We need a six-axis arc welding robot, complete with wire feeder and torch, for the small fabrication shops our dealers supply. They weld brackets, frames and seats in batches and can't justify a big line robot. Plan on 3,000 a year. The dealer's fitter does the service, so he must be able to change any motor and all the grease on site with hand tools. The arm ships folded on a pallet and gets lifted into place with a small hoist, so keep it under 170 kg all up.

The wrist centre should reach 1.2 m from the base's centreline. It carries 6 kg including the torch, with the load's centre up to 100 mm ahead of the tool flange and 100 mm off its axis. I want at least 300° of turn at the base, 120° of wrist bend each way, and no joint slower than 130°/s. The wire tip has to come back to a taught point within half a millimetre. Expect spatter and grinding dust all day, and don't let welding current find its way into the wrist. The foot bolts to our standard pedestal, four M16 on a 250 mm square, and the tool face follows ISO 9409-1-40-4-M6. The control cabinet exists: 200 V three-phase servo outputs, 90 V brake outputs, and about 1 kW mean draw. Every axis needs a brake.

Dealers have to sell it under 30,000 dollars, so I'd like the build to cost no more than 15,000. We're a casting and machining shop. We have no machine for finishing hardened gear teeth, so that work goes outside and should cover few different parts. Fitters build each arm by hand.

The designer's answer:

## What 6 kg at full stretch means

The worst static case is the arm straight out and level. I allow 7.7 kg for the upper arm, 30 kg at the elbow with the feeder, 10 kg for forearm and wrist, and 6 kg of load. These masses are estimates.

- J2: (7.7 × 0.30 + 30 × 0.70 + 10 × 1.13 + 6 × 1.45) × 9.81 = 425 N·m.
- J3: (30 × 0.10 + 10 × 0.53 + 6 × 0.85) × 9.81 = 131 N·m.
- J4 and J5: the load sits 200 mm ahead and 100 mm aside, a lever of 224 mm, so 13 N·m.
- J6: 6 × 9.81 × 0.1 = 6 N·m.

## Reach and the one-sided arm

The shoulder stands 150 mm ahead of J1, the upper arm is 600 mm, and the wrist centre lies 615 mm along and 100 mm above the elbow. Straightened, that reaches 150 + 600 + 623 = 1,373 mm. With the shoulder on the J1 axis the same links reach 1,223 mm, which leaves almost nothing over the target, and the J1 motor loses its place behind the shoulder.

The upper arm is a single hollow casting on the left side. A yoke round the turret would be stiffer, but needs a second arm and a second bearing line. J2 needs no balancing spring, because 425 N·m is inside its continuous rating.

The feeder rides on the elbow. Its 9 kg or so, cable included, costs J2 about 70 N·m, but the torch cable stays short.

## Choosing the drives

| Choice | Taken | Rejected |
|---|---|---|
| J1 to J3 | bought cycloidal reducers with main bearings | own gearboxes: more hardened teeth to send out |
| J4, J5 | spur trains sharing two gear clusters | two more bought precision reducers: simpler, but against the cost aim |
| J5 motor | in the forearm, 137 mm behind J5 | at the elbow: its shaft would fill the bore that the leads need |
| J6 | strain-wave set, 50:1 | the same spur train: its 78 mm wheel will not pass a 72 mm fork |

| Axis | Static need, N·m | Rated / peak, N·m | Ratio | Speed, and motor rpm |
|---|---|---|---|---|
| J1 | none | 437 / 1,200 | 137 | 150°/s, 3,420 |
| J2 | 425 | 490 / 1,029 | 153 | 160°/s, 4,080 |
| J3 | 131 | 167 / 412 | 161 | 170°/s, 4,560 |
| J4 | 13 | 40 / 100 | 59 | 400°/s, 3,940 |
| J5 | 13 | 30 / 70 | 51.4 | 400°/s, 3,430 |
| J6 | 6 | 11 / 23 | 50 | 500°/s, 4,170 |

The motors allow 5,000 rpm. What J2 has above 425 N·m accelerates the arm.

The J4 spindle runs in two 60 × 78 × 10 bearings 34 mm apart. Forearm and load put 82 N·m on them, or 2.4 kN each, against a static rating of about 11 kN. At J3's peak torque the same masses put about 300 N·m on them, or 8.9 kN each. The forearm's round part is 86 mm outside and 72 mm inside. J3's peak of 412 N·m bends it at about 13 MPa.

## Half a millimetre at the wire tip

The nozzle's end lies about 507 mm from J5, so each milliradian of play there is half a millimetre at the tip. With 0.06 mm in all three J5 meshes, the joint would have 2.25 mrad of play, or 1.1 mm at the tip.

So each cluster runs on needles on an eccentric axle with 0.15 mm of throw. The fitter turns the axle until the mesh has 0.01 mm at its tightest tooth, then locks the nut. Only the motor mesh keeps 0.06 mm. J5 then has 0.27 + 0.08 + 0.14 = 0.49 mrad, or 0.25 mm at the tip.

This only works with true teeth, so the flanks of both trains are ground after hardening. That is the outside work. Sharing the clusters keeps it to eight kinds of gear. The J1 gears keep their flanks as hardened: their 0.2 mm is divided by the 32.5:1 reducer behind them, which leaves 0.07 mrad.

## Leads through five joints

The harness rises through a 52 mm pipe in J1, loops past J2 and J3 in sleeves, and runs through a 20 mm acetal liner in J4. The J6 leads leave through the left wrist pivot and lie round a drum in 1¾ turns. J5 winds this coil up and lets it out by at most 0.39 of a turn. The alternative, a free loop outside the wrist, would hang in the spatter.

## Live torch, earthed wrist

A 15 mm laminate disc parts the torch mount from the tool flange. The narrowest gap is inside it: 2 mm of laminate from the flange's dowel to one of the mount's thread inserts. The feeder's body is live too, so 3 mm laminate plates and flanged bushes part it from its bracket.

## When an axis overruns

J1, J2 and J3 end on 20 mm steel pins in urethane sleeves. J1's peak torque puts 1,200 / 0.126 = 9.5 kN on its pin. In a crash at full speed the pin bends and is renewed, which costs less than a casting.

## Materials and processes at 3,000 a year

| Pieces | Material | Process, and what it asks |
|---|---|---|
| Base | cast iron | sand casting; one core, open at foot and rear |
| Turret, upper arm, gear case | aluminium A356 | sand casting; draft, 2.5 mm stock on cut faces |
| Elbow housing, forearm, wrist housing, cable and gear covers | aluminium A356 | gravity die; the volume carries the dies |
| Gears, eccentric axles | 16MnCr5 | turned, teeth hobbed, case-hardened, ground, except the J1 gears' flanks |
| Spindle, cable pipe, tool flange, bearing clamp, stop block | 42CrMo4 | turned; the block milled |
| Flange housing, bearing retainer | steel C45 | turned |
| Motor adapter, fork cheek, torch arm and cap | aluminium 6061-T6 | turned, laser-cut or milled |
| Torch mount | aluminium 7075-T6 | turned |
| Insulating disc and plates | phenolic laminate | turned; milled |
| Liner, cable drum | acetal | turned |
| Brackets, panel, harness cover, screw plates | steel S235 | laser-cut, bent where needed |

Mass decides the metal above the base. In iron the upper arm alone would weigh about 20 kg instead of 7.7. The base doesn't move, so it can be iron.

Motors, reducers, bearings, seals, feeder, torch and its cable are bought.

## Building and servicing it

1. Bolt the J1 reducer, with its pipe, to the base. Add the centre gear, turret and J1 motor.
2. Fit the J2 reducer, upper arm and J2 motor.
3. Build elbow, forearm and wrist on the bench, set the backlash, and bolt the unit to the upper arm.
4. Lay the harness through the base's open rear, then close panel and covers.
5. Add feeder and torch.

Each motor comes out with its own pinion or input gear; J6's comes with the flange unit, on four M5 screws, once its leads are unplugged in the forearm and freed from the cheek's clip and the drum's tie. The arm must be propped before the motors of J2 to J5 come out, because their brakes go with them. Before release, a bolt-on prop and its seats must be worked out for J2's 425 N·m and J3's 131 N·m, with a strap to hold the torch against the 13 N·m of J4 and J5, and both have to come with each robot. Six grease nipples and six plugs serve the six joints. Engraved marks reset each encoder; J6's show once the insulating disc is off.

## Check against the brief

| Target | Verdict |
|---|---|
| 1.2 m reach | met: 1,373 mm |
| 6 kg at the stated offset | static torque met on every axis; tightest is J2, 425 of 490 N·m; fast moves to be tested |
| 300° base turn, 120° wrist bend | base met: 340°. The bare wrist joint turns 140° each way, but with J6 at zero the torch meets its own cable's guard at about 50° upward: missed there, and to be tested with the torch rolled aside. Before release the guard must be moved to leave the feeder beside the torch's path with J4 at zero, perhaps with a longer torch cable. The cable, bent at five times its 24 mm, still meets the forearm by about 80° and the handle's end by about 100°, so from 80° up the torch has to be rolled aside, away from the guard |
| 130°/s | met: the slowest joint is J1, 150°/s |
| Tip returns within 0.5 mm | in doubt at full stretch, see below; to be tested there before release |
| Under 170 kg, hoisted | met by estimate: 149 kg, three M10 eyebolt threads; to be weighed. It is drawn folded, and its foot must be bolted to the pallet |
| Pedestal and tool face | met: 18 mm holes on 250 mm; ISO pattern |
| 200 V, 90 V brakes | met: a brake on all six |
| 1 kW mean draw | to be tested on a welding cycle |
| Spatter and dust | to be tested; joints are sealed, but two sleeved loops and the torch cable are exposed |
| No current in the wrist | insulated throughout; to be tested |
| Service by hand | missed for the motors of J2 to J5 until the prop, its seats and the strap are worked out; J6's grease plug needs the torch mount off |
| 15,000 dollars | not costed; shared clusters, only four bought reducers and plain laser-cut sheet serve it. Quotes for bought parts and outside grinding must settle it, and with it the 30,000 dollar price, before release |

The model still has the cable's guard in the torch's path, and it lacks the prop, its seats and the strap.

Weak spots that stay open:

- The 0.25 mm is J5 alone. Tooth run-out may bring it to an estimated 0.44 mm, and the needles' play, J4, the J1 gears and the bought reducers add theirs. At full stretch each 0.1 mrad at J1 is 0.19 mm at the tip, so the half millimetre may be missed there. J5 and the J1 gears alone can reach 0.44 + 0.14 = 0.58 mm, so each point must be taught from the side that the program comes from in every joint, which takes up the play alike each time.
- No stop ends J4 to J6, or keeps the torch off the turret, the forearm or the cable's guard. The controller must, so please confirm that your cabinet can bar those angles and poses.
- The harness twists by 170° in 401 mm at J1 and by 190° in 373 mm at J4. That must be checked against its cables' limits, and it needs a life test.
- The backlash setting depends on the fitter's hand, so a way to measure it on the bench has to be worked out.

design.py (build123d, millimetres) builds the pieces and their assembly, and ends with product, the parts list, where each made piece names the folder of its shop programs. Its other words: bodies: what moves as one, the first standing still; joins: how the copies of a body hold; joints: a tree, each at 0 in the pose drawn; couples: gears, screws, belts and cables; cables: drawn only; order: each copy with the way it comes from, and how far; show: about six seconds of the product at work; stands: false if it is held, hung or bolted down; mounted: what a wall, door or bench holds; yearly: how many are made in a year; spec: the ratings, loads, sizes and flows of such a product; drives: what moves each axis; tools: tool points with their payload; unit: two parts of one bought reducer or screw; harnesses: wires and cables with their ends, holds and runs, cut to length; tolerances: datums, sizes and fits that matter, by piece. Part 1 of 5:

FILE: design.py
"""Six-axis arc welding robot of the 6 kg class, with wire feeder and torch, folded for transport.

Each link is drawn in a frame of its own: x forward, y to the robot's left, z up.
"""
import math
import re
from bisect import bisect
from collections import defaultdict, namedtuple
from functools import cache
from itertools import accumulate

from build123d import *


FRONT, LEFT, UP = Vector(1, 0, 0), Vector(0, 1, 0), Vector(0, 0, 1)
BACK, RIGHT, DOWN = -FRONT, -LEFT, -UP
CUT = Mode.SUBTRACT

Holes = namedtuple("Holes", "kind points out d depth")  # kind: drill, flat, pocket, bore (H7, with lead-in), ream, tap, or either of these through
Gear = namedtuple("Gear", "module teeth width thinned")  # thinned: its share of the mesh's backlash
Bearing = namedtuple("Bearing", "bore outer width")
Motor = namedtuple("Motor", "flange corners spigot spigot_h circle screw plate stator brake cap_d cap rotor shaft shoulder key key_l length stud tapped slim", defaults=(0, 0, 0, False))
Reducer = namedtuple("Reducer", "outer pilot rear circle screw screws carrier out_circle out_screws pin_circle")
Strip = namedtuple("Strip", "path thickness on width holes")  # sheet folded along a path through its middle
Tick = namedtuple("Tick", "start end out")  # an engraved line
Blank = namedtuple("Blank", "rim windows holes")  # flat piece: corners or a diameter, lists of corners, rows of x, y, d


def spot(point, out=UP, turn=0):
    """The plane at a point that faces out, turned about the positive axis of that direction."""
    axis = Vector(*(abs(v) for v in out))
    start = LEFT if axis.X else UP if axis.Y else FRONT
    return Plane(Vector(point), start.rotate(Axis((0, 0, 0), axis), turn), out)


def side(y):
    """The plane at y for outlines in x and z."""
    return Plane.XZ.offset(-y)


def polar(centre, out, radius, angle):
    return Vector(centre) + spot(centre, out, angle).x_dir * radius


def ring(centre, out, circle, count, start=0):
    return [polar(centre, out, circle / 2, start + k * 360 / count) for k in range(count)]


def level(points, out, height):
    """The points, shifted along the axis of out to that coordinate."""
    axis = Vector(*(abs(v) for v in out))
    return [Vector(p) + axis * (height - Vector(p).dot(axis)) for p in points]


def oblong(x0, x1, y0, y1, radius=0):
    return [(x, y, radius) if radius else (x, y) for x, y in ((x0, y0), (x1, y0), (x1, y1), (x0, y1))]


def mirrored(half):
    """Corners that are symmetric about the first axis."""
    return [(u, -v, *r) for u, v, *r in half] + half[::-1]


def grid(centre, pitch):
    return [(centre[0] + u * pitch[0] / 2, centre[1] + v * pitch[1] / 2) for u in (-1, 1) for v in (-1, 1)]


def window(centre, size, radius):
    return oblong(centre[0] - size[0] / 2, centre[0] + size[0] / 2, centre[1] - size[1] / 2, centre[1] + size[1] / 2, radius)


def groove(d, middle):
    """Corners of an O-ring groove in a pilot, going up."""
    low, high, floor = middle - GROOVE_WIDTH / 2, middle + GROOVE_WIDTH / 2, d - 2 * GROOVE_DEPTH
    return [(d - SLIP, low), (floor, low), (floor, high), (d - SLIP, high)]


def centres(a, b):
    return a.module * (a.teeth + b.teeth) / 2


def tip(gear):
    return gear.module * (gear.teeth + 2) / 2


# ---- Axes and pose
SHOULDER_X, SHOULDER_Z, UPPER_ARM, ELBOW_OFFSET, FOREARM, FLANGE_X = 150, 450, 600, 100, 615, 100
ARM_LEAN, FOREARM_DIP, WRIST_BEND = -64, 18, 48  # from upright, below level, below the forearm
J1_RANGE, J2_RANGE, J3_RANGE = (-170, 170), (-90, 160), (-145, 83)
J4_RANGE, J5_RANGE, J6_RANGE = (-190, 190), (-140, 140), (-360, 360)
SHOULDER, ELBOW, WRIST = Vector(SHOULDER_X, 0, SHOULDER_Z), Vector(0, 0, -ELBOW_OFFSET), Vector(FOREARM, 0, 0)
ARM_TOP = UP * UPPER_ARM

# ---- Shop standards
PITCH = {3: 0.5, 4: 0.7, 5: 0.8, 6: 1, 8: 1.25, 10: 1.5, 12: 1.75}
CLEAR = {3: 3.4, 4: 4.5, 5: 5.5, 6: 6.6, 8: 9, 10: 11, 12: 13.5}
CAP_HEAD = {3: (5.5, 2.5), 4: (7, 3), 5: (8.5, 4), 6: (10, 5), 8: (13, 6), 10: (16, 8), 12: (18, 10)}  # ISO 4762: head, key
BUTTON_HEAD = {5: (9.5, 2.75, 3), 6: (10.5, 3.3, 4), 8: (14, 4.4, 5)}  # ISO 7380: head, its height, key
NUT = {5: (8, 4.7), 6: (10, 5.2), 8: (13, 6.8), 10: (16, 8.4)}  # ISO 4032: across flats, height
SPRING_WASHER = {5: (9.2, 1.2), 6: (11.8, 1.6), 8: (14.8, 2), 10: (18.1, 2.2)}  # DIN 127: outside, thickness
THIN_NUT = (13, 4)  # ISO 4035 M8
WASHER = {6: (6.4, 12, 1.6), 8: (8.4, 16, 1.6), 10: (10.5, 18, 1.6)}  # ISO 7089, and ISO 7092 for M10: bore, outside, thickness
BONDED_SEAL = {6: (6.7, 10, 1), 8: (8.7, 14, 1), 10: (10.7, 18, 1.5)}  # bore, outside, thickness; ring and lip in one
KEY_DEPTH = {2: (1.2, 1), 3: (1.8, 1.4), 5: (3, 2.3)}  # DIN 6885: in the shaft, in the hub
STOCK, DRAFT, LEAD_IN = 2.5, 2, 0.5
EDGE_BREAK = 0.3  # milled round the cut faces of the large castings and the harness cover; these edges and those of tumbled pieces are drawn sharp
SLIP, PRESS, SEAT = 0.02, 0.03, 0.008  # off a pilot, onto a pressed seat, grip of a bearing ring
LIGHT_PRESS = 0.012  # onto a register that has to centre, and onto a hollow pinion under its wheel
DOWEL_PLAY = 0.03  # in the piece that comes off
PILOT_PLAY = 0.06  # in the milled seat of a bought reducer
SHIM, NIP = 0.5, 0.15  # a shim is picked from 0.2 to 0.8 to take up the end play; a clamped bearing ring stands proud of its seat
CORD, GROOVE_DEPTH, GROOVE_WIDTH = 3, 2.5, 4  # O-rings
THIN_CORD, GLAND_DEPTH, GLAND_WIDTH = 1.5, 1.2, 2  # O-rings round the pilots of the wrist; every flange closes metal to metal
THIN_SHEET, THICK_SHEET, PLATE, THICK_PLATE, SHEET_CORNER = 1.52, 3.04, 4.76, 9.53, 4
TICK_DEPTH = 0.6
GREASE_WAY, FINE_WAY = 6, 3  # each reducer's grease comes in on one side and leaves on the other
GROMMET_LIP, GROMMET_LAP, GROMMET_GRIP, GROMMET_EASE = 2, 3, 0.2, 0.3  # a lip's thickness and its reach over the wall; oversize in the hole, and round the bundle

# ---- Bought drives
LARGE_MOTOR = Motor(130, 165, 110, 7, 145, 8, 10, 96, 38, 96, 30, 64, 14, 12, 5, 20)
MEDIUM_MOTOR = Motor(90, 116, 80, 6, 100, 6, 7, 75, 35, 72, 28, 42, 10, 10, 3, 16)
SMALL_MOTOR = Motor(60, 80, 50, 3, 70, 5, 5, 61, 18, 40, 16, 28, 9, 5, 3, 16)
MOTORS = {1: LARGE_MOTOR._replace(length=46, stud=10), 2: LARGE_MOTOR._replace(length=36, tapped=6),
          3: MEDIUM_MOTOR._replace(length=36, tapped=5), 4: MEDIUM_MOTOR._replace(length=39, stud=8),
          5: SMALL_MOTOR._replace(length=25), 6: SMALL_MOTOR._replace(length=16.5, tapped=3, key_l=6, stator=46, rotor=24, slim=True)}
RATIOS = {1: 32.54, 2: 153, 3: 161, 6: -50}  # of the reducers, with the case held
RUN = 0.05  # play between the parts of a bought unit
J2_REDUCER = Reducer(190, 160, 34, 175, 8, 16, 130, 72, 8, 104)
J3_REDUCER = Reducer(146, 125, 36, 136, 6, 10, 105, 72, 6, 80)
CASE_SEAT, CASE_FACE, CASE_NOSE, ARM_INSIDE, CARRIER_FACE = 62, 82, 90, 92, 99  # y of both reducers
CASE_GROOVE, CARRIER_GROOVE, INPUT_BORE, INPUT_END = 56, 95.5, 32, 68
CARRIER_WINDOW, CARRIER_RING = 12, 50  # both carriers are open to the arm's hub, inside an O-ring

# ---- Base
FOOT, FOOT_H, ANCHOR_PITCH, ANCHOR_HOLE = 288, 16, 250, 18
FOOT_BEVEL = 2.5  # cast round the foot and its anchor seats, so that the side cutter leaves no square edge
PEDESTAL_R, PEDESTAL_TOP_R, BASE_H, BASE_WALL, BASE_CEILING = 133, 129, 220, 15, 182
BOX_X, BOX_W, BOX_H = -150, 200, 172  # connector box at the rear
RATING_PAD, RATING_PAD_H = oblong(-8, 52, 100, PEDESTAL_R + 3, 10), 130
PANEL_W, PANEL_H, PANEL_Z, WINDOW_W, WINDOW_H = 180, 140, 90, 162, 104
SOCKETS_AT, SOCKET_CUT, SOCKET_PITCH, SOCKET_REAR = [(43, 26), (43, -26)], (60, 35), (83, 32), 14  # power, signals; size 10B housings
BATTERY_AT, BATTERY_CUT, BATTERY_PITCH, BATTERY_DEEP, CELL_D, CELL_L = (-43, 0), (74, 74), (56, 84), 61, 33, 61
FITTING_T = 4  # flanges of the sockets and the battery box

# ---- J1
J1_SEAT, J1_CARRIER_D, J1_CARRIER_TOP, J1_CARRIER_CIRCLE = 213, 155, 280, 128
J1_CASE_D, J1_CASE_LOW, J1_PILOT, J1_CASE_CIRCLE = 222, 224, 180, 204
PIPE_D, PIPE_BORE, PIPE_PILOT, PIPE_FLANGE, PIPE_FLANGE_T, PIPE_CIRCLE, PIPE_LENGTH = 60, 52, 65, 87, 4, 77, 126
J1_SCREW_SEAT, J1_GROOVES, PIPE_GROOVE, FACE_RING = 275, (216.5, 274.5), 10, 100
SUN_D, SUN_LOW, CENTRE_GEAR_Z, CENTRE_GEAR_CIRCLE = 84, 260, 296, 94
J1_PINION, CENTRE_GEAR = Gear(2, 20, 18, 0.1), Gear(2, 84, 16, 0.1)
CENTRE_BEARING, CENTRE_BEARING_Z = Bearing(70, 90, 10), 316
PIPE_SEAL, PIPE_SEAL_Z = Bearing(60, 80, 8), 328
J1_MOTOR_ANGLE = 202.5
J1_WINDOW, DRAIN_AT = 16, Vector(9, -127.5, 192)  # the grease passes the carrier beside its three cranks, and leaves on the base's right side
J1_WAY, J1_WAY_Z = PIPE_D + 4, PIPE_SEAL_Z + PIPE_SEAL.width + GROMMET_LIP  # the harness leaves the turret through a grommet

# ---- Turret
TURRET_LOW, TURRET_SEAT, TURRET_TOP, TURRET_PARTING, DECK_T = 270, 302, 342, 26, 22
J1_MOTOR_AT = polar(UP * TURRET_TOP, UP, centres(J1_PINION, CENTRE_GEAR), J1_MOTOR_ANGLE)
J1_PINION_LENGTH = 35
CHEEK_R, CHEEK_BACK, J2_FLOOR = 104, 12, 31
J2_MOTOR_AT = SHOULDER + LEFT * CHEEK_BACK
DRUM_ROWS = [(TURRET_LOW - 6, -116, 114, -115, 115), (290, -116, 114, -115, 115), (325, -116, 116, -114, 114), (336, -110, 109, -108, 106), (349, -92, 94, -88, 84)]

# ---- Hard stops: soft steel pins in urethane sleeves. A pin bears a drive's peak torque unharmed;
# in a crash at full speed it bends at about 22 kN, which its lug and the stop block bear, and is then renewed.
STOP_PIN_D, STOP_PIN_L, STOP_PIN_OUT, STOP_D, STOP_H, STOP_BOSS = 20, 65, 28, 26, 26, 38
J1_STOP_R, J2_STOP_R, J3_STOP_R, RIM_R, STOP_PITCH = 126, 110, 88, 121, 15
J2_LUG, J3_LUG, LUG_W, LUG_Y, OVERRUN = (-10, 10), (188, 206), 23, 74, 0.5  # the upper arm's lugs: sectors about its two axes
J2_GAP, J3_GAP = (math.degrees(math.asin(STOP_D / 2 / r)) + OVERRUN for r in (J2_STOP_R, J3_STOP_R))
J2_STOP_ANGLES = (J2_RANGE[0] + J2_LUG[0] - J2_GAP, J2_RANGE[1] + J2_LUG[1] + J2_GAP)
J3_STOP_ANGLES = (J3_LUG[0] - J3_RANGE[1] - J3_GAP, J3_LUG[1] - J3_RANGE[0] + J3_GAP)

# ---- Upper arm: rows of z, x from, x to, y from, y to
ARM_PARTING, ARM_WALL = 103, 9
ARM_ROWS = [(20, -74, 74, 94, 136), (80, -68, 68, 93, 141), (160, -56, 56, 93, 143), (300, -52, 52, 93, 143), (440, -49, 49, 93, 143), (520, -48, 48, 93, 140), (585, -52, 52, 94, 134)]
SHOULDER_HUB_R, SHOULDER_HUB_Y, ELBOW_HUB_R, ELBOW_HUB_Y = 84, 150, 62, 140
HUB_RECESS, SHOULDER_RECESS_Y, ELBOW_RECESS_Y = 96, 132, 126
CORE_HOLES, CORE_HOLE_D = (180, 315, 450), 40
PAD_Y, COVER_Z, COVER_W, COVER_H, COVER_FLANGE = 146, (160, 500), 44, 33, 16
HOLDER_Z, HOLDER_D, HOLDER_BORE, HOLDER_L, HOLDER_H, HOLDER_PITCH = (186, 462), 42, 28, 54, 25, 36

# ---- Elbow housing and J4 gear case
BARREL_R, J3_MOTOR_Y, J3_FLOOR, ELBOW_PARTING = 77, 16, 33, 52
J3_MOTOR_AT = ELBOW + LEFT * J3_MOTOR_Y
J4_WALL_X, J4_SPLIT_X, J4_FLOOR_X, J4_FRONT_X, J4_BOSS_X, J4_BOSS_D = 62, 78, 103, 145, 160, 108
CASE_TOP = 63
CASE_OUTLINE = [(67, -44, 10), (67, 26, 10), (30, CASE_TOP + 4, 10), (-130, CASE_TOP + 4, 20), (-130, -40, 24), (-104, -66, 24), (34, -82, 10)]  # y, z, radius

# ---- Spur trains of J4 (59 to 1) and J5 (51.4 to 1), which share their two clusters
# Each cluster runs on needles on an eccentric axle. The fitter turns the third axle, then the second, until its pinion
# has SET_BACKLASH at the tightest tooth, and locks the nut. The gears are drawn as set, with the axles at mid throw.
FLANK_GRADE, FLANK_RUN_OUT, FLANK_STOCK = 4, 0.008, 0.08  # ISO 1328; of the teeth to the bore or register; on a flank
SET_BACKLASH, MOTOR_BACKLASH, THROW = 0.01, 0.06, 0.15
J4_PINION, J5_PINION = (Gear(0.6, teeth, 9, MOTOR_BACKLASH - SET_BACKLASH / 2) for teeth in (31, 28))
FIRST_WHEEL, SECOND_PINION = Gear(0.6, 111, 7, SET_BACKLASH / 2), Gear(0.8, 24, 14.8, SET_BACKLASH / 2)
SECOND_WHEEL, THIRD_PINION = Gear(0.8, 95, 7, SET_BACKLASH / 2), Gear(1.25, 18, 14.8, SET_BACKLASH / 2)
J4_GEAR, J5_GEAR = (Gear(1.25, teeth, 14, SET_BACKLASH / 2) for teeth in (75, 59))
GEAR_ROOM, TIP_ROOM, CLUSTER_L = J4_FLOOR_X - J4_SPLIT_X, 1.5, FIRST_WHEEL.width + SECOND_PINION.width
NEEDLES, NEEDLE_PLAY, CAGE_SPACER, THRUST_WASHER = Bearing(9, 12, 10), 0.01, (9.2, 11.9, 1.5), (8.1, 16, 1)  # two cages K 9 x 12 x 10 a cluster, graded to its bore
AXLE_D, AXLE_END, AXLE_WALL, AXLE_THREAD, COLLAR_D, COLLAR_T = 8, 6, 8, 8, 16, 2
AXLE_KEY, AXLE_SOCKET = 4, 3  # a hexagon key sets the axle, and holds it while a spanner locks the nut
LONG_NUTS = (40, 55)  # J4's nuts stand out of their wells, and the key goes through them
J4_ANGLES, J5_ANGLES = (163, 229, 117), (270, 270, 270)  # from each axis to the next, toward the motor
J4_THIRD = polar((0, 0, 0), FRONT, centres(J4_GEAR, THIRD_PINION), J4_ANGLES[0])
J4_SECOND = polar(J4_THIRD, FRONT, centres(SECOND_WHEEL, SECOND_PINION), J4_ANGLES[1])
J4_FIRST = polar(J4_SECOND, FRONT, centres(FIRST_WHEEL, J4_PINION), J4_ANGLES[2])
J4_AXLES = [polar(J4_SECOND, FRONT, THROW, J4_ANGLES[1] + 90), polar(J4_THIRD, FRONT, THROW, J4_ANGLES[0] + 90)]
J4_MOTOR_AT, J4_PINION_LENGTH = J4_FIRST + FRONT * J4_WALL_X, 30
SPINDLE_BEARING, SPINDLE_BEARING_X = Bearing(60, 78, 10), (J4_FLOOR_X + 1, 138)
J4_SHIM, J5_SHIM = (72, 77.8, SHIM), (30.2, 35, SHIM)  # bore, outside, thickness
J4_SHIM_X = (SPINDLE_BEARING_X[0] + SPINDLE_BEARING.width, SPINDLE_BEARING_X[1] - SHIM)
CIRCLIP_D, CIRCLIP_T, CIRCLIP_SLOT, CIRCLIP_BACK, CIRCLIP_LUG = 81, 2.5, 2.65, 6.6, 8.5  # DIN 472 for a bore of 78: two are the shoulders of the spindle's bearings
CIRCLIP_X = (J4_SHIM_X[0] + SHIM, J4_SHIM_X[1] - CIRCLIP_T)
SPINDLE_SEAL, SPINDLE_SEAL_X, TAIL_SEAL = Bearing(70, 85, 8), 151, Bearing(30, 42, 7)
SPINDLE_BORE, SPINDLE_CIRCLE, SPINDLE_SPIGOT, TAIL_BORE = 30, 47, 36, 24
J4_SPIGOT_L, J4_WAY, J4_WAY_T = 8, 25, 4  # the harness enters the elbow housing's wall through a grommet
LINER_BORE, LINER_FLANGE, LINER_FLANGE_T, LINER_END, LINER_GRIP = 20, 28, 1.5, 185, 0.1  # the harness twists in a smooth tube
J5_THIRD = WRIST + BACK * centres(J5_GEAR, THIRD_PINION)
J5_SECOND = J5_THIRD + BACK * centres(SECOND_WHEEL, SECOND_PINION)
J5_FIRST = J5_SECOND + BACK * centres(FIRST_WHEEL, J5_PINION)
J5_AXLES = [J5_SECOND + UP * THROW, J5_THIRD + UP * THROW]
J5_MOTOR_Y, J5_FLOOR, J5_PINION_LENGTH = -33, -49, 20
J5_MOTOR_AT = J5_FIRST + LEFT * J5_MOTOR_Y
J5_BEARING, J5_SEAL, PIVOT_BEARING, J5_CIRCLE = Bearing(40, 52, 7), Bearing(45, 55, 4), Bearing(30, 42, 7), 28  # 6808-2RS and 6806-2RS, sealed and greased for life

# ---- Forearm and its covers: rows of x, half height, y from, y to, fullness left and right
FOREARM_ROOT, FORK_ROOT, FORK_Y, GEAR_FACE = 162, 518.5, 36, J5_FLOOR - GEAR_ROOM
TUBE_R, TUBE_BORE = 43, 72
FOREARM_ROWS = [(150, TUBE_R, -TUBE_R, TUBE_R, 2, 2), (230, TUBE_R, -TUBE_R, TUBE_R, 2, 2), (305, TUBE_R, -TUBE_R, TUBE_R, 2, 2), (360, 46, -49, 56, 4.5, 2.4),
                (420, 47, -65, 60, 5, 3), (480, 47, -91, 60, 5, 4.5), (560, 47, -103, 60, 5, 8), (FOREARM + 5, 47, -103, 60, 5, 8)]
NOSE_ROWS = [(FOREARM + 21, 46), (FOREARM + 33, 40), (FOREARM + 43, 29), (FOREARM + 49, 14)]
FORK_RELIEF = [(FORK_ROOT + 9, 19), (FORK_ROOT - 37, 59), (FORK_ROOT - 37, 150), (FORK_ROOT + 9, 150)]  # x, z: lets the tool swing to the end of J5
BAY_X, BAY_H = (378, 510), 64  # room of the J5 motor
BAY_OUTLINE, COVER_START = oblong(*BAY_X, -BAY_H / 2, BAY_H / 2, 9), 356
COVER_BAY, COIL_ROOM = oblong(BAY_X[0] + 8, BAY_X[1] + 1, -BAY_H / 2, BAY_H / 2, 9), 31
COVER_ROOMS = [(COVER_BAY, 65, 8), (oblong(BAY_X[1] - 36, FOREARM + COIL_ROOM, -COIL_ROOM, COIL_ROOM, COIL_ROOM - 1), 65.5, 11)]  # over the J5 encoder and the J6 leads: outline, ceiling, its radius
CABLE_COVER_ROWS = [(358, 41, 54), (385, 45, 66), (420, 46, 71), (490, 46, 71), (545, 40, 70.5), (FOREARM + 37, 37, 70.5)]  # x, half height, y of the crown
COVER_SEAT, COVER_GRIP = FORK_Y + THICK_PLATE, 5
COVER_PANEL, COVER_PANEL_Y = oblong(412, 604, -9, 9, 6), 69.3  # long sunk panel in the cover's side
TOP_PAD, TOP_PAD_W = oblong(446, 478, 40, 50.5, 3), 30  # on the forearm, behind the fork: x, z
GEAR_COVER_T, GEAR_COVER_BOSS, PORT_BOSS = 4, AXLE_WALL + 1, 7
GEAR_COVER = mirrored([(449, 12, 8), (482, 36, 20), (533, 44.5, 60), (FOREARM + 23, 44.5, 20), (FOREARM + 46, 24, 16)])

# ---- Wrist: x from the wrist centre
WRIST_REAR, WRIST_FACE, WRIST_HALF, WRIST_ROOM, TRUNNION_END = -60, 50, 35, 62, 50
# A smooth drum stands in the left trunnion. The J6 leads leave it by a notch, are tied to its rim, and lie round it in a loose coil that J5 winds up and lets out
PIVOT_END, DRUM_D, DRUM_FOOT, DRUM_END, NOTCH_D, NOTCH_Y = FORK_Y + PIVOT_BEARING.width, 29.5, 34, 63.5, 22, 54
COIL_R, COIL_Y, COIL_TURNS = (17.8, 21), (58.5, 48.5), 1.75  # at the tie and where it leaves; turns with J5 at zero
UNIT_D, UNIT_NOSE_D, ADAPTER_FACE, UNIT_SEAT, UNIT_FACE, RETAINER_T = 86, 76, 58, 65, 88, 8
SPLINE_D, SPLINE_X, SPLINE_SEAT, SPLINE_CIRCLE = 60, 64, 69, 54
CUP_D, CUP_END, CUP_BOSS, CUP_BOSS_T, CUP_BORE, CUP_CIRCLE = 43, 75, 27, 2, 11, 19.5
CAM_RECESS, CAM_RECESS_X = (11, 29), SPLINE_SEAT - 1  # in the wave generator, over the heads of the cup's screws
ADAPTER_PILOT, J6_INLET_X = 5.5, 73.5
J6_BEARING, J6_BEARING_X, J6_SEAL = Bearing(30, 55, 10), 78, Bearing(50, 58, 4)
TOOL_D, TOOL_CIRCLE, TOOL_PILOT = 50, 40, 25  # ISO 9409-1-40-4-M6

# ---- P-clips of the harness and their brackets
CLIPS = TRUNK_CLIP, LOOP_CLIP, ELBOW_CLIP, WRIST_CLIP, PIVOT_CLIP = 17, 30, 15, 9, 5
CLIP_WALL, CLIP_LEGS, CLIP_W, CLIP_SPACER = 2.8, 2.2, 15, (6.4, 12, 25)
CLIP_HOLE = {d: d / 2 + 8.5 for d in CLIPS}  # from the bundle to the screw
EARTH_LUG = 0.8  # thickness of a toothed ring terminal, which locks its screw
BRACKET_PITCH, BRACKET_REACH, BRACKET_RISE, BRACKET_W = 30, 64, 120, 50
BRACKET_BACK = BRACKET_REACH + TRUNK_CLIP / 2 + CLIP_WALL  # puts the bundle on the J1 axis

# ---- Welding equipment
DISC_D, DISC_X, DISC_SEAT, MOUNT_X, MOUNT_T, MOUNT_CIRCLE, MOUNT_PILOT = 72, 97, 106 - WASHER[6][2], 115, 6, 58, 20
PIN_D, PIN_X, PIN_END = 16, 164, 226
TORCH_AT, TORCH_TILT, TORCH_D, TORCH_L, NECK_D, NECK_BEND = Vector(246, 0, 148), 15, 28, 158, 15.9, 22
NECK_STRAIGHT, NECK_RADIUS, NECK_END, NOZZLE_D, NOZZLE_L = 135, 110, 30, 22, 85
TORCH_ARM_T, CLAMP_L, CAP_H, SLIT = 32, 30, 15, 2
FEEDER_AT, FEEDER_TILT, FEEDER_FOOT_Y, WIRE_Z = Vector(107, 0, 72), -15, (-66, 24), 122
# The feeder's body is live with the welding current: laminate plates and flanged bushes part it from its bracket
INSULATION, BUSH_D, BUSH_FLANGE, BUSH_L = 3, 12, 20, 7.3
FEEDER_NOSE, POWER_PIN, HANDLE_X, TORCH_CABLE_D = 122, 19, (176, 296), 24
GUARD_DROOP, GUARD_L, GUARD_BORE, GUARD_WIRE, GUARD_TURNS, CUFF_L = 9, 190, 28, 4, 12, 52
# Between cuff and torch, 800 mm of cable stand in a loop that gives the wrist its slack: place and heading over the forearm
TORCH_CABLE_LOOP = [((685, 45, 330), (4, 8, 6)), ((745, 135, 400), (7, 4, 3)), ((850, 135, 405), (9, -5, -3)), ((890, 40, 345), (-3, -8, -7))]

# ---- Frames of the links as they stand
ROBOT = Rot(0, 0, -90)
ARM = ROBOT * Pos(SHOULDER) * Rot(0, ARM_LEAN, 0)
FORE = ARM * Pos(ARM_TOP) * Rot(0, FOREARM_DIP - ARM_LEAN, 0) * Pos(-ELBOW)
HAND = FORE * Pos(WRIST) * Rot(0, WRIST_BEND, 0)
ON_HAND, ON_ELBOW = Pos(TORCH_AT) * Rot(0, TORCH_TILT, 0), Pos(FEEDER_AT) * Rot(0, FEEDER_TILT, 0)
TORCH, FEEDER = HAND * ON_HAND, FORE * ON_ELBOW
GUARD = FEEDER * Pos(HANDLE_X[1], 0, WIRE_Z) * Rot(0, 90 + GUARD_DROOP, 0)

# ---- Holes and bores of the base
ANCHORS = [Vector(x, y, 0) * (ANCHOR_PITCH / 2) for x in (-1, 1) for y in (-1, 1)]
ANCHOR_SEATS = Holes("pocket", ring(UP * (FOOT_H + 2), UP, 424, 4, 45), UP, 100, 2)  # the corners of the foot, faced with a side cutter
ANCHOR_HOLES = Holes("drill", ANCHORS, DOWN, ANCHOR_HOLE, FOOT_H + 2)
J1_RECESS = Holes("bore", [UP * BASE_H], UP, J1_CARRIER_D + PILOT_PLAY, BASE_H - J1_SEAT)
PIPE_HOLE = Holes("pocket", [UP * J1_SEAT], UP, PIPE_FLANGE + 5, J1_SEAT - BASE_CEILING + 1)
J1_CARRIER_TAPS = Holes("tap", ring(UP * J1_SEAT, UP, J1_CARRIER_CIRCLE, 6), UP, 12, 21)  # blind, to keep the grease in
RIM_TAPS = Holes("tap", ring(UP * BASE_H, UP, 2 * RIM_R, 360 // STOP_PITCH), UP, 8, 15)  # the stop can be set at any of them
PANEL_TAPS = Holes("tap", [Vector(BOX_X, y, PANEL_Z + z) for y in (-78, 0, 78) for z in (-62, 62)], BACK, 5, 11)
CEILING_BRACKET_AT = Vector(-CLIP_HOLE[TRUNK_CLIP], -BRACKET_BACK, BASE_CEILING)
CEILING_TAPS = Holes("tap", [CEILING_BRACKET_AT + FRONT * (k * BRACKET_PITCH / 2) for k in (-1, 1)], DOWN, 6, 11)
BASE_EARTH_TAP = Holes("tap", [Vector(-80, -30, BASE_CEILING)], DOWN, 5, 10)
DRAIN_WELL = Holes("flat", [Vector(DRAIN_AT.X, -J1_CARRIER_CIRCLE / 2, J1_SEAT)], UP, J1_WINDOW, J1_SEAT - DRAIN_AT.Z + 4)  # under a window of the carrier
DRAIN_TAP = Holes("tap", [DRAIN_AT], RIGHT, 8, 12)
DRAIN_WAY = Holes("drill", [DRAIN_AT], RIGHT, GREASE_WAY, -DRAIN_AT.Y - J1_CARRIER_CIRCLE / 2)
DRAIN_FACE = Holes("flat", [DRAIN_AT + RIGHT * 3], RIGHT, 16, 3)
STOP_FOOT_H, STOP_BLOCK_H, STOP_BLOCK_W, STOP_BLOCK_R = 12, 38, 25, 125
STOP_POST = window((STOP_BLOCK_R, 0), (STOP_BLOCK_W - 1, 16), 3)
STOP_BLOCK_HOLES = Holes("drill", [polar(UP * STOP_FOOT_H, UP, RIM_R, k * STOP_PITCH) for k in (-2, -1, 1, 2)], UP, CLEAR[8], STOP_FOOT_H)

# ---- Holes and bores of the turret
J1_BORES = [Holes("bore", [UP * TURRET_LOW], DOWN, J1_PILOT + PILOT_PLAY, 9),
            Holes("pocket", [UP * (TURRET_LOW + 9)], DOWN, 2 * tip(CENTRE_GEAR) + 4, CENTRE_BEARING_Z - TURRET_LOW - 11),
            Holes("bore", [UP * (CENTRE_BEARING_Z - 2)], DOWN, CENTRE_BEARING.outer - 2 * SEAT, CENTRE_BEARING.width + 2),
            Holes("bore", [UP * (PIPE_SEAL_Z - 2)], DOWN, PIPE_SEAL.outer, PIPE_SEAL.width + 2),
            Holes("pocket", [UP * (PIPE_SEAL_Z + PIPE_SEAL.width)], DOWN, J1_WAY + 2 * GROMMET_LAP + 1, GROMMET_LIP),
            Holes("pocket", [UP * J1_WAY_Z], DOWN, J1_WAY, 12)]
TURRET_HOLES = Holes("drill", ring(UP * TURRET_LOW, UP, J1_CASE_CIRCLE, 8), DOWN, CLEAR[10], TURRET_SEAT - TURRET_LOW)
TURRET_SEATS = Holes("flat", level(TURRET_HOLES.points, UP, TURRET_TOP + 8), UP, WASHER[10][1] + 1, TURRET_TOP + 8 - TURRET_SEAT)
J1_MOTOR_BORES = [Holes("bore", [J1_MOTOR_AT], UP, LARGE_MOTOR.spigot, 8), Holes("pocket", [J1_MOTOR_AT + DOWN * 8], UP, 47, 53)]
J1_MOTOR_TAPS = Holes("tap", ring(J1_MOTOR_AT, UP, LARGE_MOTOR.circle, 4, J1_MOTOR_ANGLE + 45), UP, 8, 12)
DECK_FACES = [(-240, 20, -190, 160), (190, -60, -170, -8)]  # behind and beside the cheek
PIPE_BRACKET_AT, LOOP_BRACKET_AT = Vector(CLIP_HOLE[TRUNK_CLIP], -BRACKET_BACK, TURRET_TOP), Vector(-96, 60, TURRET_TOP)
DECK_TAPS = Holes("tap", [p + way * (k * BRACKET_PITCH / 2) for p, way in ((PIPE_BRACKET_AT, FRONT), (LOOP_BRACKET_AT, LEFT)) for k in (-1, 1)], UP, 6, 11)
J1_STOP_HOLE = Holes("ream", [Vector(0, -J1_STOP_R, TURRET_LOW)], DOWN, STOP_PIN_D - PRESS, STOP_PIN_L - STOP_PIN_OUT + 1)
LIFTING_TAPS = Holes("tap", [Vector(x, y, TURRET_TOP) for x, y in ((0, -J1_STOP_R), (6, 72))], UP, 10, 16)  # for two of three swivel eyebolts, round the folded robot's centre of mass
REAR_LIFTING_TAP = Holes("tap through", [Vector(-184, 13, TURRET_TOP)], UP, LIFTING_TAPS.d, DECK_T)  # an eye of DIN 580's size, 45 across on a collar of 25, turns clear of motor and bracket
J1_INLET = Holes("tap through", [polar(UP * TURRET_TOP, UP, 64, 110)], UP, 6, TURRET_TOP - CENTRE_BEARING_Z + 2)  # for grease
J2_INLET = Holes("tap through", [J2_MOTOR_AT + UP * 73], RIGHT, 6, J2_FLOOR - CHEEK_BACK)
J2_FACE = Holes("pocket", [SHOULDER + LEFT * (CASE_SEAT + 3)], LEFT, J2_REDUCER.outer + 52, 3)
J2_PAD = Holes("pocket", [J2_MOTOR_AT + RIGHT * 3], RIGHT, LARGE_MOTOR.corners + 10, 3)
J2_BORE = Holes("bore", [SHOULDER + LEFT * CASE_SEAT], LEFT, J2_REDUCER.pilot + PILOT_PLAY, CASE_SEAT - J2_FLOOR)
J2_CASE_TAPS = Holes("tap", ring(SHOULDER + LEFT * CASE_SEAT, LEFT, J2_REDUCER.circle, J2_REDUCER.screws), LEFT, 8, 17)
J2_STOP_HOLES = Holes("ream", [polar(SHOULDER + LEFT * CASE_SEAT, LEFT, J2_STOP_R, a) for a in J2_STOP_ANGLES], LEFT, J1_STOP_HOLE.d, J1_STOP_HOLE.depth)
J2_STOP_FACES = Holes("pocket", level(J2_STOP_HOLES.points, LEFT, CASE_SEAT + 3), LEFT, STOP_BOSS + 6, 3)
J2_MOTOR_BORE = Holes("bore", [J2_MOTOR_AT], RIGHT, LARGE_MOTOR.spigot, J2_FLOOR - CHEEK_BACK)
J2_MOTOR_TAPS = Holes("tap", ring(J2_MOTOR_AT, LEFT, LARGE_MOTOR.circle, 4, 45), RIGHT, 8, 12)

# ---- Holes and bores of the upper arm
HUBS = [(Vector(), J2_REDUCER, SHOULDER_HUB_Y, SHOULDER_RECESS_Y), (ARM_TOP, J3_REDUCER, ELBOW_HUB_Y, ELBOW_RECESS_Y)]
HUB_FACES = [Holes("pocket", [at + LEFT * (ARM_INSIDE - 3)], RIGHT, 2 * r + 2, 3) for at, r in ((Vector(), SHOULDER_HUB_R), (ARM_TOP, ELBOW_HUB_R))]
HUB_PILOTS = [Holes("bore", [at + LEFT * ARM_INSIDE], RIGHT, unit.carrier + PILOT_PLAY, CARRIER_FACE - ARM_INSIDE) for at, unit, _, _ in HUBS]
HUB_RECESSES = [Holes("pocket", [at + LEFT * top], LEFT, HUB_RECESS, top - floor) for at, _, top, floor in HUBS]
HUB_HOLES = [Holes("drill", ring(at + LEFT * CARRIER_FACE, LEFT, unit.out_circle, unit.out_screws), RIGHT, CLEAR[10], floor - CARRIER_FACE) for at, unit, _, floor in HUBS]
HUB_DOWELS = Holes("ream", [polar(at + LEFT * CARRIER_FACE, LEFT, unit.pin_circle / 2, 180 / unit.out_screws) for at, unit, _, _ in HUBS], RIGHT, 10 + DOWEL_PLAY, 11)
HUB_OUTLETS = Holes("tap", [at + LEFT * floor for at, _, _, floor in HUBS], LEFT, 8, 12)  # the spent grease of J2 and J3 leaves in the middle of the hubs
HUB_WAYS = [Holes("drill", [at + LEFT * CARRIER_FACE], RIGHT, GREASE_WAY, floor - CARRIER_FACE) for at, _, _, floor in HUBS]
TOOLING_HOLES = Holes("drill", [Vector(x, PAD_Y, z) for z in CORE_HOLES for x in (-12, 12)], LEFT, CLEAR[6], 2 * ARM_WALL)  # for the fixture, under the harness cover
COVER_TAPS = Holes("tap", [Vector(x * (COVER_W + COVER_FLANGE + 4) / 2, PAD_Y, z) for z in (COVER_Z[0] + 78, COVER_Z[1] - 68) for x in (-1, 1)], LEFT, 5, 10)
ARM_CLIP_TAPS = Holes("tap", [Vector(CLIP_HOLE[d], PAD_Y, z) for d, z in ((LOOP_CLIP, 150), (ELBOW_CLIP, 516))], LEFT, 6, 9.5)
ARM_EARTH_TAP = Holes("tap", [Vector(-13, PAD_Y, 212)], LEFT, 5, 8.5)  # under the harness cover
ARM_PADS = Holes("pocket", level(COVER_TAPS.points + ARM_CLIP_TAPS.points + ARM_EARTH_TAP.points, LEFT, PAD_Y + 3), LEFT, 24, 3)

# ---- Holes and bores of the elbow housing and the gear case
J3_BORE = Holes("bore", [ELBOW + LEFT * CASE_SEAT], LEFT, J3_REDUCER.pilot + PILOT_PLAY, CASE_SEAT - J3_FLOOR)
J3_CASE_TAPS = Holes("tap", ring(ELBOW + LEFT * CASE_SEAT, LEFT, J3_REDUCER.circle, J3_REDUCER.screws), LEFT, 6, 12)
J3_STOP_HOLES = Holes("ream through", [polar(ELBOW + LEFT * CASE_SEAT, LEFT, J3_STOP_R, a) for a in J3_STOP_ANGLES], LEFT, J1_STOP_HOLE.d, 40)
ELBOW_BRACKET_TAPS = Holes("tap", [Vector(38, CASE_SEAT, z) for z in (14, 48)], LEFT, 6, 11)
J3_MOTOR_BORE = Holes("bore", [J3_MOTOR_AT], RIGHT, MEDIUM_MOTOR.spigot, J3_FLOOR - J3_MOTOR_Y)
J3_MOTOR_TAPS = Holes("tap", ring(J3_MOTOR_AT, LEFT, MEDIUM_MOTOR.circle, 4, 45), RIGHT, 6, 10.5)
J4_MOTOR_BORE = Holes("bore", [J4_MOTOR_AT], BACK, MEDIUM_MOTOR.spigot, MEDIUM_MOTOR.spigot_h + 0.5)
J4_MOTOR_TAPS = Holes("tap", [polar(J4_MOTOR_AT, FRONT, MEDIUM_MOTOR.circle / 2, a) for a in (45, 225, 315)], BACK, 6, 10.5)
J3_INLET = Holes("tap through", [J3_MOTOR_AT + BACK * 54], RIGHT, 6, J3_FLOOR - J3_MOTOR_Y)
J3_PAD = oblong(-130, 47, -ELBOW_OFFSET - 80, -ELBOW_OFFSET + 80)
J4_PAD = oblong(-170, J4_FIRST.Y + 48, J4_FIRST.Z - 48, 90, 10)
J4_JOINT = oblong(-230, 140, -88, 150)
CASE_SCREWS = [Vector(J4_SPLIT_X, y, z) for y, z in ((-114, 50), (-120, 6.5), (-36, -58), (55, -39), (55, 21), (-28, 54))]
CASE_TAPS = Holes("tap", CASE_SCREWS, FRONT, 6, 10.5)
CASE_DOWELS = Holes("ream", [Vector(J4_SPLIT_X, 22, 53), Vector(J4_SPLIT_X, -54, -57)], FRONT, 6, 9)
CASE_DOWEL_HOLES = Holes("ream", CASE_DOWELS.points, BACK, 6 + DOWEL_PLAY, 9)
J4_PORTS = Holes("tap through", [Vector(J4_FRONT_X - 1, y, z) for y, z in ((-84, 30), (-58, -36))], FRONT, 6, 8)
J4_PORT_SEATS = Holes("flat", level(J4_PORTS.points, FRONT, J4_FRONT_X), FRONT, 12, 1)
J4_WALL_BORES = [Holes("bore", [FRONT * J4_SPLIT_X], FRONT, TAIL_SEAL.outer, TAIL_SEAL.width),
                 Holes("pocket", [FRONT * (J4_SPLIT_X - TAIL_SEAL.width)], FRONT, TAIL_SEAL.bore + 4, J4_SPLIT_X - TAIL_SEAL.width - J4_WALL_X),
                 Holes("pocket", [FRONT * J4_WALL_X], FRONT, J4_WAY, J4_WAY_T + 2),
                 Holes("pocket", [J4_FIRST + FRONT * J4_SPLIT_X], FRONT, 24, 12),
                 Holes("bore", level(J4_AXLES, FRONT, J4_SPLIT_X), FRONT, AXLE_D, AXLE_END + 0.5)]
J4_ROOM = [Holes("pocket", [at + FRONT * J4_SPLIT_X], BACK, 2 * (tip(gear) + TIP_ROOM), GEAR_ROOM) for at, gear in ((Vector(), J4_GEAR), (J4_THIRD, SECOND_WHEEL), (J4_SECOND, FIRST_WHEEL))]
J4_ROOM += [Holes("pocket", [J4_FIRST + FRONT * J4_SPLIT_X], BACK, 24, 36)]
SPINDLE_SEAT = Holes("bore", [FRONT * J4_FLOOR_X], BACK, SPINDLE_BEARING.outer - 2 * SEAT, SPINDLE_SEAL_X + 1 - J4_FLOOR_X)  # one bore for both bearings, cut with the axles' seats
CIRCLIP_GROOVES = Holes("pocket", [FRONT * (CIRCLIP_X[0] + CIRCLIP_T - CIRCLIP_SLOT), FRONT * CIRCLIP_X[1]], BACK, CIRCLIP_D, CIRCLIP_SLOT)
AXLE_SEATS = Holes("ream through", level(J4_AXLES, FRONT, J4_FLOOR_X), BACK, AXLE_D, AXLE_WALL)
NUT_WELLS = Holes("pocket", level(J4_AXLES, FRONT, J4_BOSS_X), FRONT, 16, J4_BOSS_X - J4_FLOOR_X - AXLE_WALL)  # for the axles' long nuts
SPINDLE_SEAL_SEAT = Holes("bore", [FRONT * J4_BOSS_X], FRONT, SPINDLE_SEAL.outer, J4_BOSS_X - SPINDLE_SEAL_X)
SPINDLE_MOUTH = SPINDLE_SEAT._replace(points=[FRONT * SPINDLE_SEAL_X], out=FRONT, depth=SPINDLE_BEARING.width)  # its front lead-in
CASE_HOLES = Holes("drill", CASE_SCREWS, BACK, CLEAR[6], J4_FRONT_X - J4_SPLIT_X)
CASE_SEATS = Holes("flat", level(CASE_SCREWS, FRONT, J4_BOSS_X), FRONT, 11, J4_BOSS_X - J4_FRONT_X + 6)
FEEDER_TAPS = Holes("tap", [Vector(x, y, CASE_TOP) for x in (112, 134) for y in (-47, 5)], UP, 8, 15)

# ---- Holes and bores of the forearm and its covers
ROOT_BORE = Holes("bore", [FRONT * FOREARM_ROOT], BACK, SPINDLE_SPIGOT, 22)
ROOT_TAPS = Holes("tap", ring(FRONT * FOREARM_ROOT, FRONT, SPINDLE_CIRCLE, 8), BACK, 6, 13)
J5_ROOM = [Holes("pocket", [at + LEFT * GEAR_FACE], RIGHT, 2 * (tip(gear) + TIP_ROOM), GEAR_ROOM) for at, gear in ((WRIST, J5_GEAR), (J5_THIRD, SECOND_WHEEL), (J5_SECOND, FIRST_WHEEL))]
J5_ROOM += [Holes("pocket", [J5_FIRST + LEFT * GEAR_FACE], RIGHT, 26, J5_MOTOR_Y - 2 - GEAR_FACE)]
J5_OUTER_BORES = [Holes("bore", [WRIST + LEFT * J5_FLOOR], RIGHT, J5_SEAL.outer, J5_SEAL.width),
                  Holes("pocket", [WRIST + LEFT * (J5_FLOOR + J5_SEAL.width)], RIGHT, J5_BEARING.outer - 3, 3),
                  Holes("ream", level(J5_AXLES, LEFT, J5_FLOOR), RIGHT, AXLE_D, AXLE_END + 0.5)]
J5_BEARING_BORE = Holes("bore", [WRIST + RIGHT * FORK_Y], LEFT, J5_BEARING.outer - 2 * SEAT, J5_BEARING.width)
J5_MOTOR_GLAND = Holes("pocket", [J5_MOTOR_AT], LEFT, SMALL_MOTOR.spigot + 2 * GLAND_WIDTH, GLAND_DEPTH)
J5_MOTOR_BORE = Holes("bore", [J5_MOTOR_AT], LEFT, SMALL_MOTOR.spigot, SMALL_MOTOR.spigot_h + 0.5)
J5_MOTOR_TAPS = Holes("tap", ring(J5_MOTOR_AT, LEFT, SMALL_MOTOR.circle, 4, 45), LEFT, 5, 9)
BAY_CLIP_TAP = Holes("tap", [Vector(390, J5_MOTOR_Y, -CLIP_HOLE[WRIST_CLIP])], LEFT, 6, 9.5)
BAY_EARTH_TAP = Holes("tap", [Vector(432, J5_MOTOR_Y, 18)], LEFT, 5, 8.5)
CABLE_COVER_TAPS = Holes("tap", [Vector(x, FORK_Y, z) for x in (394, 494) for z in (-39, 39)], LEFT, 6, 12)
CHEEK_TAPS = Holes("tap", [Vector(450, FORK_Y, z) for z in (-39, 39)], LEFT, 5, 13)  # they hold the cheek while the cover is off
CHEEK_DOWELS = Holes("ream", [Vector(414, FORK_Y, -39), Vector(474, FORK_Y, 39)], LEFT, 4, 6)

CHEEK_DOWEL_HOLES = Holes("ream through", CHEEK_DOWELS.points, RIGHT, 4 + DOWEL_PLAY, THICK_PLATE)
CHEEK_BORE = Holes("bore", [WRIST + LEFT * FORK_Y], RIGHT, PIVOT_BEARING.outer, PIVOT_BEARING.width + SHIM)
CHEEK_CLIP_TAP = Holes("tap through", [Vector(520, COVER_SEAT, 3)], LEFT, 6, THICK_PLATE)
CABLE_COVER_HOLES = Holes("drill", level(CABLE_COVER_TAPS.points, LEFT, COVER_SEAT), RIGHT, CLEAR[6], COVER_GRIP + 2)
CABLE_COVER_SEATS = Holes("pocket", [Vector(p.X, COVER_SEAT + COVER_GRIP + 20, p.Z + math.copysign(3.5, p.Z)) for p in CABLE_COVER_TAPS.points], LEFT, 18, 20)
GEAR_COVER_SCREWS = [Vector(x, GEAR_FACE, s * z) for x, z in ((487, 28), (540, 38), (591, 39), (FOREARM + 40, 20)) for s in (-1, 1)] + [Vector(457, GEAR_FACE, 0)]
GEAR_COVER_TAPS = Holes("tap", GEAR_COVER_SCREWS, RIGHT, 5, 8)
GEAR_COVER_DOWELS = Holes("ream", [Vector(472, GEAR_FACE, 19), Vector(FOREARM + 25, GEAR_FACE, -36.5)], RIGHT, 4, 6)

# ---- Holes of the wrist
UNIT_SCREWS = [polar((0, 0, 0), FRONT, 38.5, a) for a in (72, 108, 252, 288)]
UNIT_PINS = [polar((0, 0, 0), FRONT, 38.5, a) for a in (90, 270)]
WRIST_TAPS = Holes("tap", level(UNIT_SCREWS, FRONT, WRIST_FACE), FRONT, 5, 11)
WRIST_DOWELS = Holes("ream", level(UNIT_PINS, FRONT, WRIST_FACE), FRONT, 4, 6)
TRUNNION_TAPS = Holes("tap through", ring(RIGHT * TRUNNION_END, LEFT, J5_CIRCLE, 6), RIGHT, 5, TRUNNION_END - WRIST_ROOM / 2)
TRUNNION_DOWELS = Holes("ream", ring(RIGHT * TRUNNION_END, LEFT, J5_CIRCLE, 2, 90), RIGHT, 5, 9)
PIVOT_BORE = Holes("bore", [LEFT * PIVOT_END], LEFT, 23, 13)

# ---- Turned pieces: corners (diameter, height, chamfer) round z, and their holes
C = LEAD_IN


def pinion_profile(gear, bore, hub, length):
    return [(bore, 0, C), (hub, 0, C), (hub, length - gear.width), (2 * tip(gear), length - gear.width), (2 * tip(gear), length), (bore, length, C)]


def wheel_profile(gear, bore):
    return [(bore, 0, C), (2 * tip(gear), 0), (2 * tip(gear), gear.width), (bore, gear.width, C)]


def cluster_profile(pinion, seat):
    """A hollow pinion, with a seat for its wheel beside the teeth. The wheel closes the bore by about 0.008, which is then honed out."""
    step = CLUSTER_L - pinion.width
    return [(NEEDLES.outer, 0, 0.3), (seat + LIGHT_PRESS, 0, 0.3), (seat + LIGHT_PRESS, step), (2 * tip(pinion), step), (2 * tip(pinion), CLUSTER_L), (NEEDLES.outer, CLUSTER_L, 0.3)]


def axle_profile(race):
    """From the wall that its plain end stands in; race is the diameter left for the eccentric."""
    return [(0, -AXLE_END), (JOURNAL, -AXLE_END, C), (JOURNAL, RACE[0]), (race, RACE[0]), (race, RACE[1]), (COLLAR_D, RACE[1]), (COLLAR_D, GEAR_ROOM), (JOURNAL, GEAR_ROOM),
            (JOURNAL, NUT_SEAT - RELIEF_W), (RELIEF_D, NUT_SEAT - RELIEF_W), (RELIEF_D, NUT_SEAT), (AXLE_D, NUT_SEAT), (AXLE_D, AXLE_TOP, 0.8), (0, AXLE_TOP)]


def sunk(points, out, d, thickness):
    """Holes for cap screws with their heads flush."""
    return [Holes("drill", points, out, CLEAR[d], thickness), Holes("flat", points, out, CAP_HEAD[d][0] + 1, d)]


def round_z(points, height):
    """Points about the wrist's x axis, as seen from a piece that is turned round z."""
    return [Vector(p.Y, p.Z, height) for p in points]


PIPE = [(PIPE_BORE, 0, 1), (PIPE_FLANGE, 0, C), (PIPE_FLANGE, PIPE_FLANGE_T), (PIPE_PILOT - SLIP, PIPE_FLANGE_T), *groove(PIPE_PILOT, PIPE_GROOVE),
        (PIPE_PILOT - SLIP, 16, C), (PIPE_D, 16), (PIPE_D, PIPE_LENGTH, 1), (PIPE_BORE, PIPE_LENGTH, 1)]
PIPE_HOLES = Holes("drill", ring((0, 0, 0), UP, PIPE_CIRCLE, 4, 45), DOWN, CLEAR[4], PIPE_FLANGE_T)
CENTRE_HUB, CENTRE_BORE = CENTRE_BEARING_Z - CENTRE_GEAR_Z - 0.5, CENTRE_BEARING.bore + SLIP
CENTRE_BLANK = [(CENTRE_BORE, 0, C), (2 * tip(CENTRE_GEAR), 0), (2 * tip(CENTRE_GEAR), CENTRE_GEAR.width), (77, CENTRE_GEAR.width), (77, CENTRE_HUB), (CENTRE_BORE, CENTRE_HUB, C)]
CENTRE_HOLES = sunk(ring(UP * CENTRE_GEAR.width, UP, CENTRE_GEAR_CIRCLE, 6), UP, 6, CENTRE_GEAR.width)
J1_PINION_BLANK = pinion_profile(J1_PINION, LARGE_MOTOR.shaft, 30, J1_PINION_LENGTH)
J4_PINION_BLANK = pinion_profile(J4_PINION, MEDIUM_MOTOR.shaft, 17, J4_PINION_LENGTH)
J5_PINION_BLANK = pinion_profile(J5_PINION, SMALL_MOTOR.shaft, 15, J5_PINION_LENGTH)
SET_SCREW_TAPS = [Holes("tap through", [polar(UP * 5, UP, 7.5, a)], way, 3, 3.5) for a, way in ((90, LEFT), (180, BACK))]
FIRST_KEY, SECOND_KEY = (17, 2, 6, FIRST_WHEEL.width / 2), (19, 3, 6, SECOND_WHEEL.width / 2)  # of the wheels: seat, width, length, middle
FIRST_WHEEL_BLANK, SECOND_PINION_BLANK = wheel_profile(FIRST_WHEEL, FIRST_KEY[0]), cluster_profile(SECOND_PINION, FIRST_KEY[0])
SECOND_WHEEL_BLANK, THIRD_PINION_BLANK = wheel_profile(SECOND_WHEEL, SECOND_KEY[0]), cluster_profile(THIRD_PINION, SECOND_KEY[0])
JOURNAL, RACE, RELIEF_D, RELIEF_W = AXLE_D - SEAT, (THRUST_WASHER[2], GEAR_ROOM - COLLAR_T), 6.2, 2
NUT_SEAT, AXLE_TOP = GEAR_ROOM + AXLE_WALL, GEAR_ROOM + AXLE_WALL + AXLE_THREAD
SOCKET_PILOT = Holes("flat", [UP * AXLE_TOP], UP, AXLE_KEY + 0.1, AXLE_SOCKET + 1)
SPINDLE_REAR, SPINDLE_SHOULDER = SPINDLE_BEARING_X[0], SPINDLE_BEARING_X[1] + SPINDLE_BEARING.width
J4_TEETH_X, TAIL_X = (J4_FLOOR_X - COLLAR_T - J4_GEAR.width, J4_FLOOR_X - COLLAR_T), 67
J4_BLANK = [(TAIL_BORE, TAIL_X, 1), (TAIL_SEAL.bore, TAIL_X, 1), (TAIL_SEAL.bore, J4_TEETH_X[0]), *((2 * tip(J4_GEAR), x) for x in J4_TEETH_X), (66, J4_TEETH_X[1]), (66, SPINDLE_REAR),
            (SPINDLE_BORE + LIGHT_PRESS, SPINDLE_REAR), (SPINDLE_BORE + LIGHT_PRESS, SPINDLE_REAR + J4_SPIGOT_L, C), (TAIL_BORE, SPINDLE_REAR + J4_SPIGOT_L, 1)]
LINER = [(LINER_BORE, TAIL_X - LINER_FLANGE_T, 1), (LINER_FLANGE, TAIL_X - LINER_FLANGE_T), (LINER_FLANGE, TAIL_X), (TAIL_BORE + LINER_GRIP, TAIL_X),
         (TAIL_BORE + LINER_GRIP, LINER_END, C), (LINER_BORE, LINER_END, 1)]
J4_GEAR_HOLES = sunk(ring(UP * J4_TEETH_X[0], UP, SPINDLE_CIRCLE, 8), DOWN, 6, SPINDLE_REAR - J4_TEETH_X[0])
SPINDLE = [(SPINDLE_BORE, SPINDLE_REAR, C), (SPINDLE_BEARING.bore + SEAT, SPINDLE_REAR, C), (SPINDLE_BEARING.bore + SEAT, SPINDLE_SHOULDER), (SPINDLE_SEAL.bore, SPINDLE_SHOULDER, 1.5),
           (SPINDLE_SEAL.bore, FOREARM_ROOT, 1.5), (SPINDLE_SPIGOT - SLIP, FOREARM_ROOT), (SPINDLE_SPIGOT - SLIP, FOREARM_ROOT + 5, C), (SPINDLE_BORE, FOREARM_ROOT + 5, 1)]
SPINDLE_HOLES = Holes("drill", ring(UP * SPINDLE_REAR, UP, SPINDLE_CIRCLE, 8), DOWN, CLEAR[6], FOREARM_ROOT - SPINDLE_REAR)
J5_GEAR_BORE, J5_HUB_Y, J5_TEETH_Y = 12, FORK_Y + J5_BEARING.width, (1 - J5_FLOOR, 1 - J5_FLOOR + J5_GEAR.width)
J5_REGISTER = Holes("bore", [UP * J5_HUB_Y], DOWN, J5_BEARING.bore, TRUNNION_END - J5_HUB_Y)  # ground, and tight on the end of the bearing's journal
J5_BLANK = [(J5_REGISTER.d, J5_HUB_Y, 0.3), (J5_SEAL.bore, J5_HUB_Y, C), (J5_SEAL.bore, J5_TEETH_Y[0]), *((2 * tip(J5_GEAR), y) for y in J5_TEETH_Y),
            (J5_GEAR_BORE, J5_TEETH_Y[1], C), (J5_GEAR_BORE, TRUNNION_END), (J5_REGISTER.d, TRUNNION_END)]
J5_GEAR_HOLES = sunk(ring(UP * J5_TEETH_Y[1], UP, J5_CIRCLE, 6), UP, 5, J5_TEETH_Y[1] - TRUNNION_END)
J5_GEAR_DOWELS = Holes("ream", ring(UP * TRUNNION_END, UP, J5_CIRCLE, 2, 90), DOWN, TRUNNION_DOWELS.d + DOWEL_PLAY, 7)  # the trunnion centres the gear, the dowels back up its screws
DRUM = [(LINER_BORE, DRUM_FOOT, 0.8), (PIVOT_BORE.d + LINER_GRIP, DRUM_FOOT, 0.3), (PIVOT_BORE.d + LINER_GRIP, PIVOT_END), (DRUM_D, PIVOT_END), (DRUM_D, DRUM_END, C),
        (DRUM_D - 5, DRUM_END, C), (DRUM_D - 5, PIVOT_END + 6), (LINER_BORE, PIVOT_END + 2)]
DRUM_NOTCH = Holes("pocket", [polar(UP * DRUM_END, UP, DRUM_D / 2 - 1.5, 340)], UP, NOTCH_D, DRUM_END - NOTCH_Y)
TIE_HOLE = Holes("drill", [Vector(0, -DRUM_D / 2, NOTCH_Y + 1)], RIGHT, 4, 4)
# The wave generator runs within 0.02 of the circular spline: the adapter is pressed into the spline's own bore, and motor and spline are h6 in K6.
PILOT_END = ADAPTER_FACE + ADAPTER_PILOT
ADAPTER = [(J5_MOTOR_GLAND.d, WRIST_FACE), (UNIT_D, WRIST_FACE, C), (UNIT_D, ADAPTER_FACE, C), (SPLINE_D + LIGHT_PRESS, ADAPTER_FACE), (SPLINE_D + LIGHT_PRESS, PILOT_END, 0.3),
           (SMALL_MOTOR.spigot, PILOT_END, C), (SMALL_MOTOR.spigot, WRIST_FACE + GLAND_DEPTH), (J5_MOTOR_GLAND.d, WRIST_FACE + GLAND_DEPTH)]
J6_MOTOR_TAPS = Holes("tap through", ring(UP * WRIST_FACE, UP, SMALL_MOTOR.circle, 4, 45), DOWN, 5, ADAPTER_FACE - WRIST_FACE)
ADAPTER_HOLES = [J6_MOTOR_TAPS, Holes("drill", round_z(UNIT_SCREWS, WRIST_FACE), DOWN, CLEAR[5], ADAPTER_FACE - WRIST_FACE),
                 Holes("ream through", round_z(UNIT_PINS, WRIST_FACE), DOWN, 4 + DOWEL_PLAY, ADAPTER_FACE - WRIST_FACE)]
RETAINER_CIRCLE = 67
RETAINER_PILOT, RETAINER_LAP = 60, 2  # the housing's spigot centres the retainer and its seal
RETAINER_BACK = UNIT_FACE - RETAINER_LAP
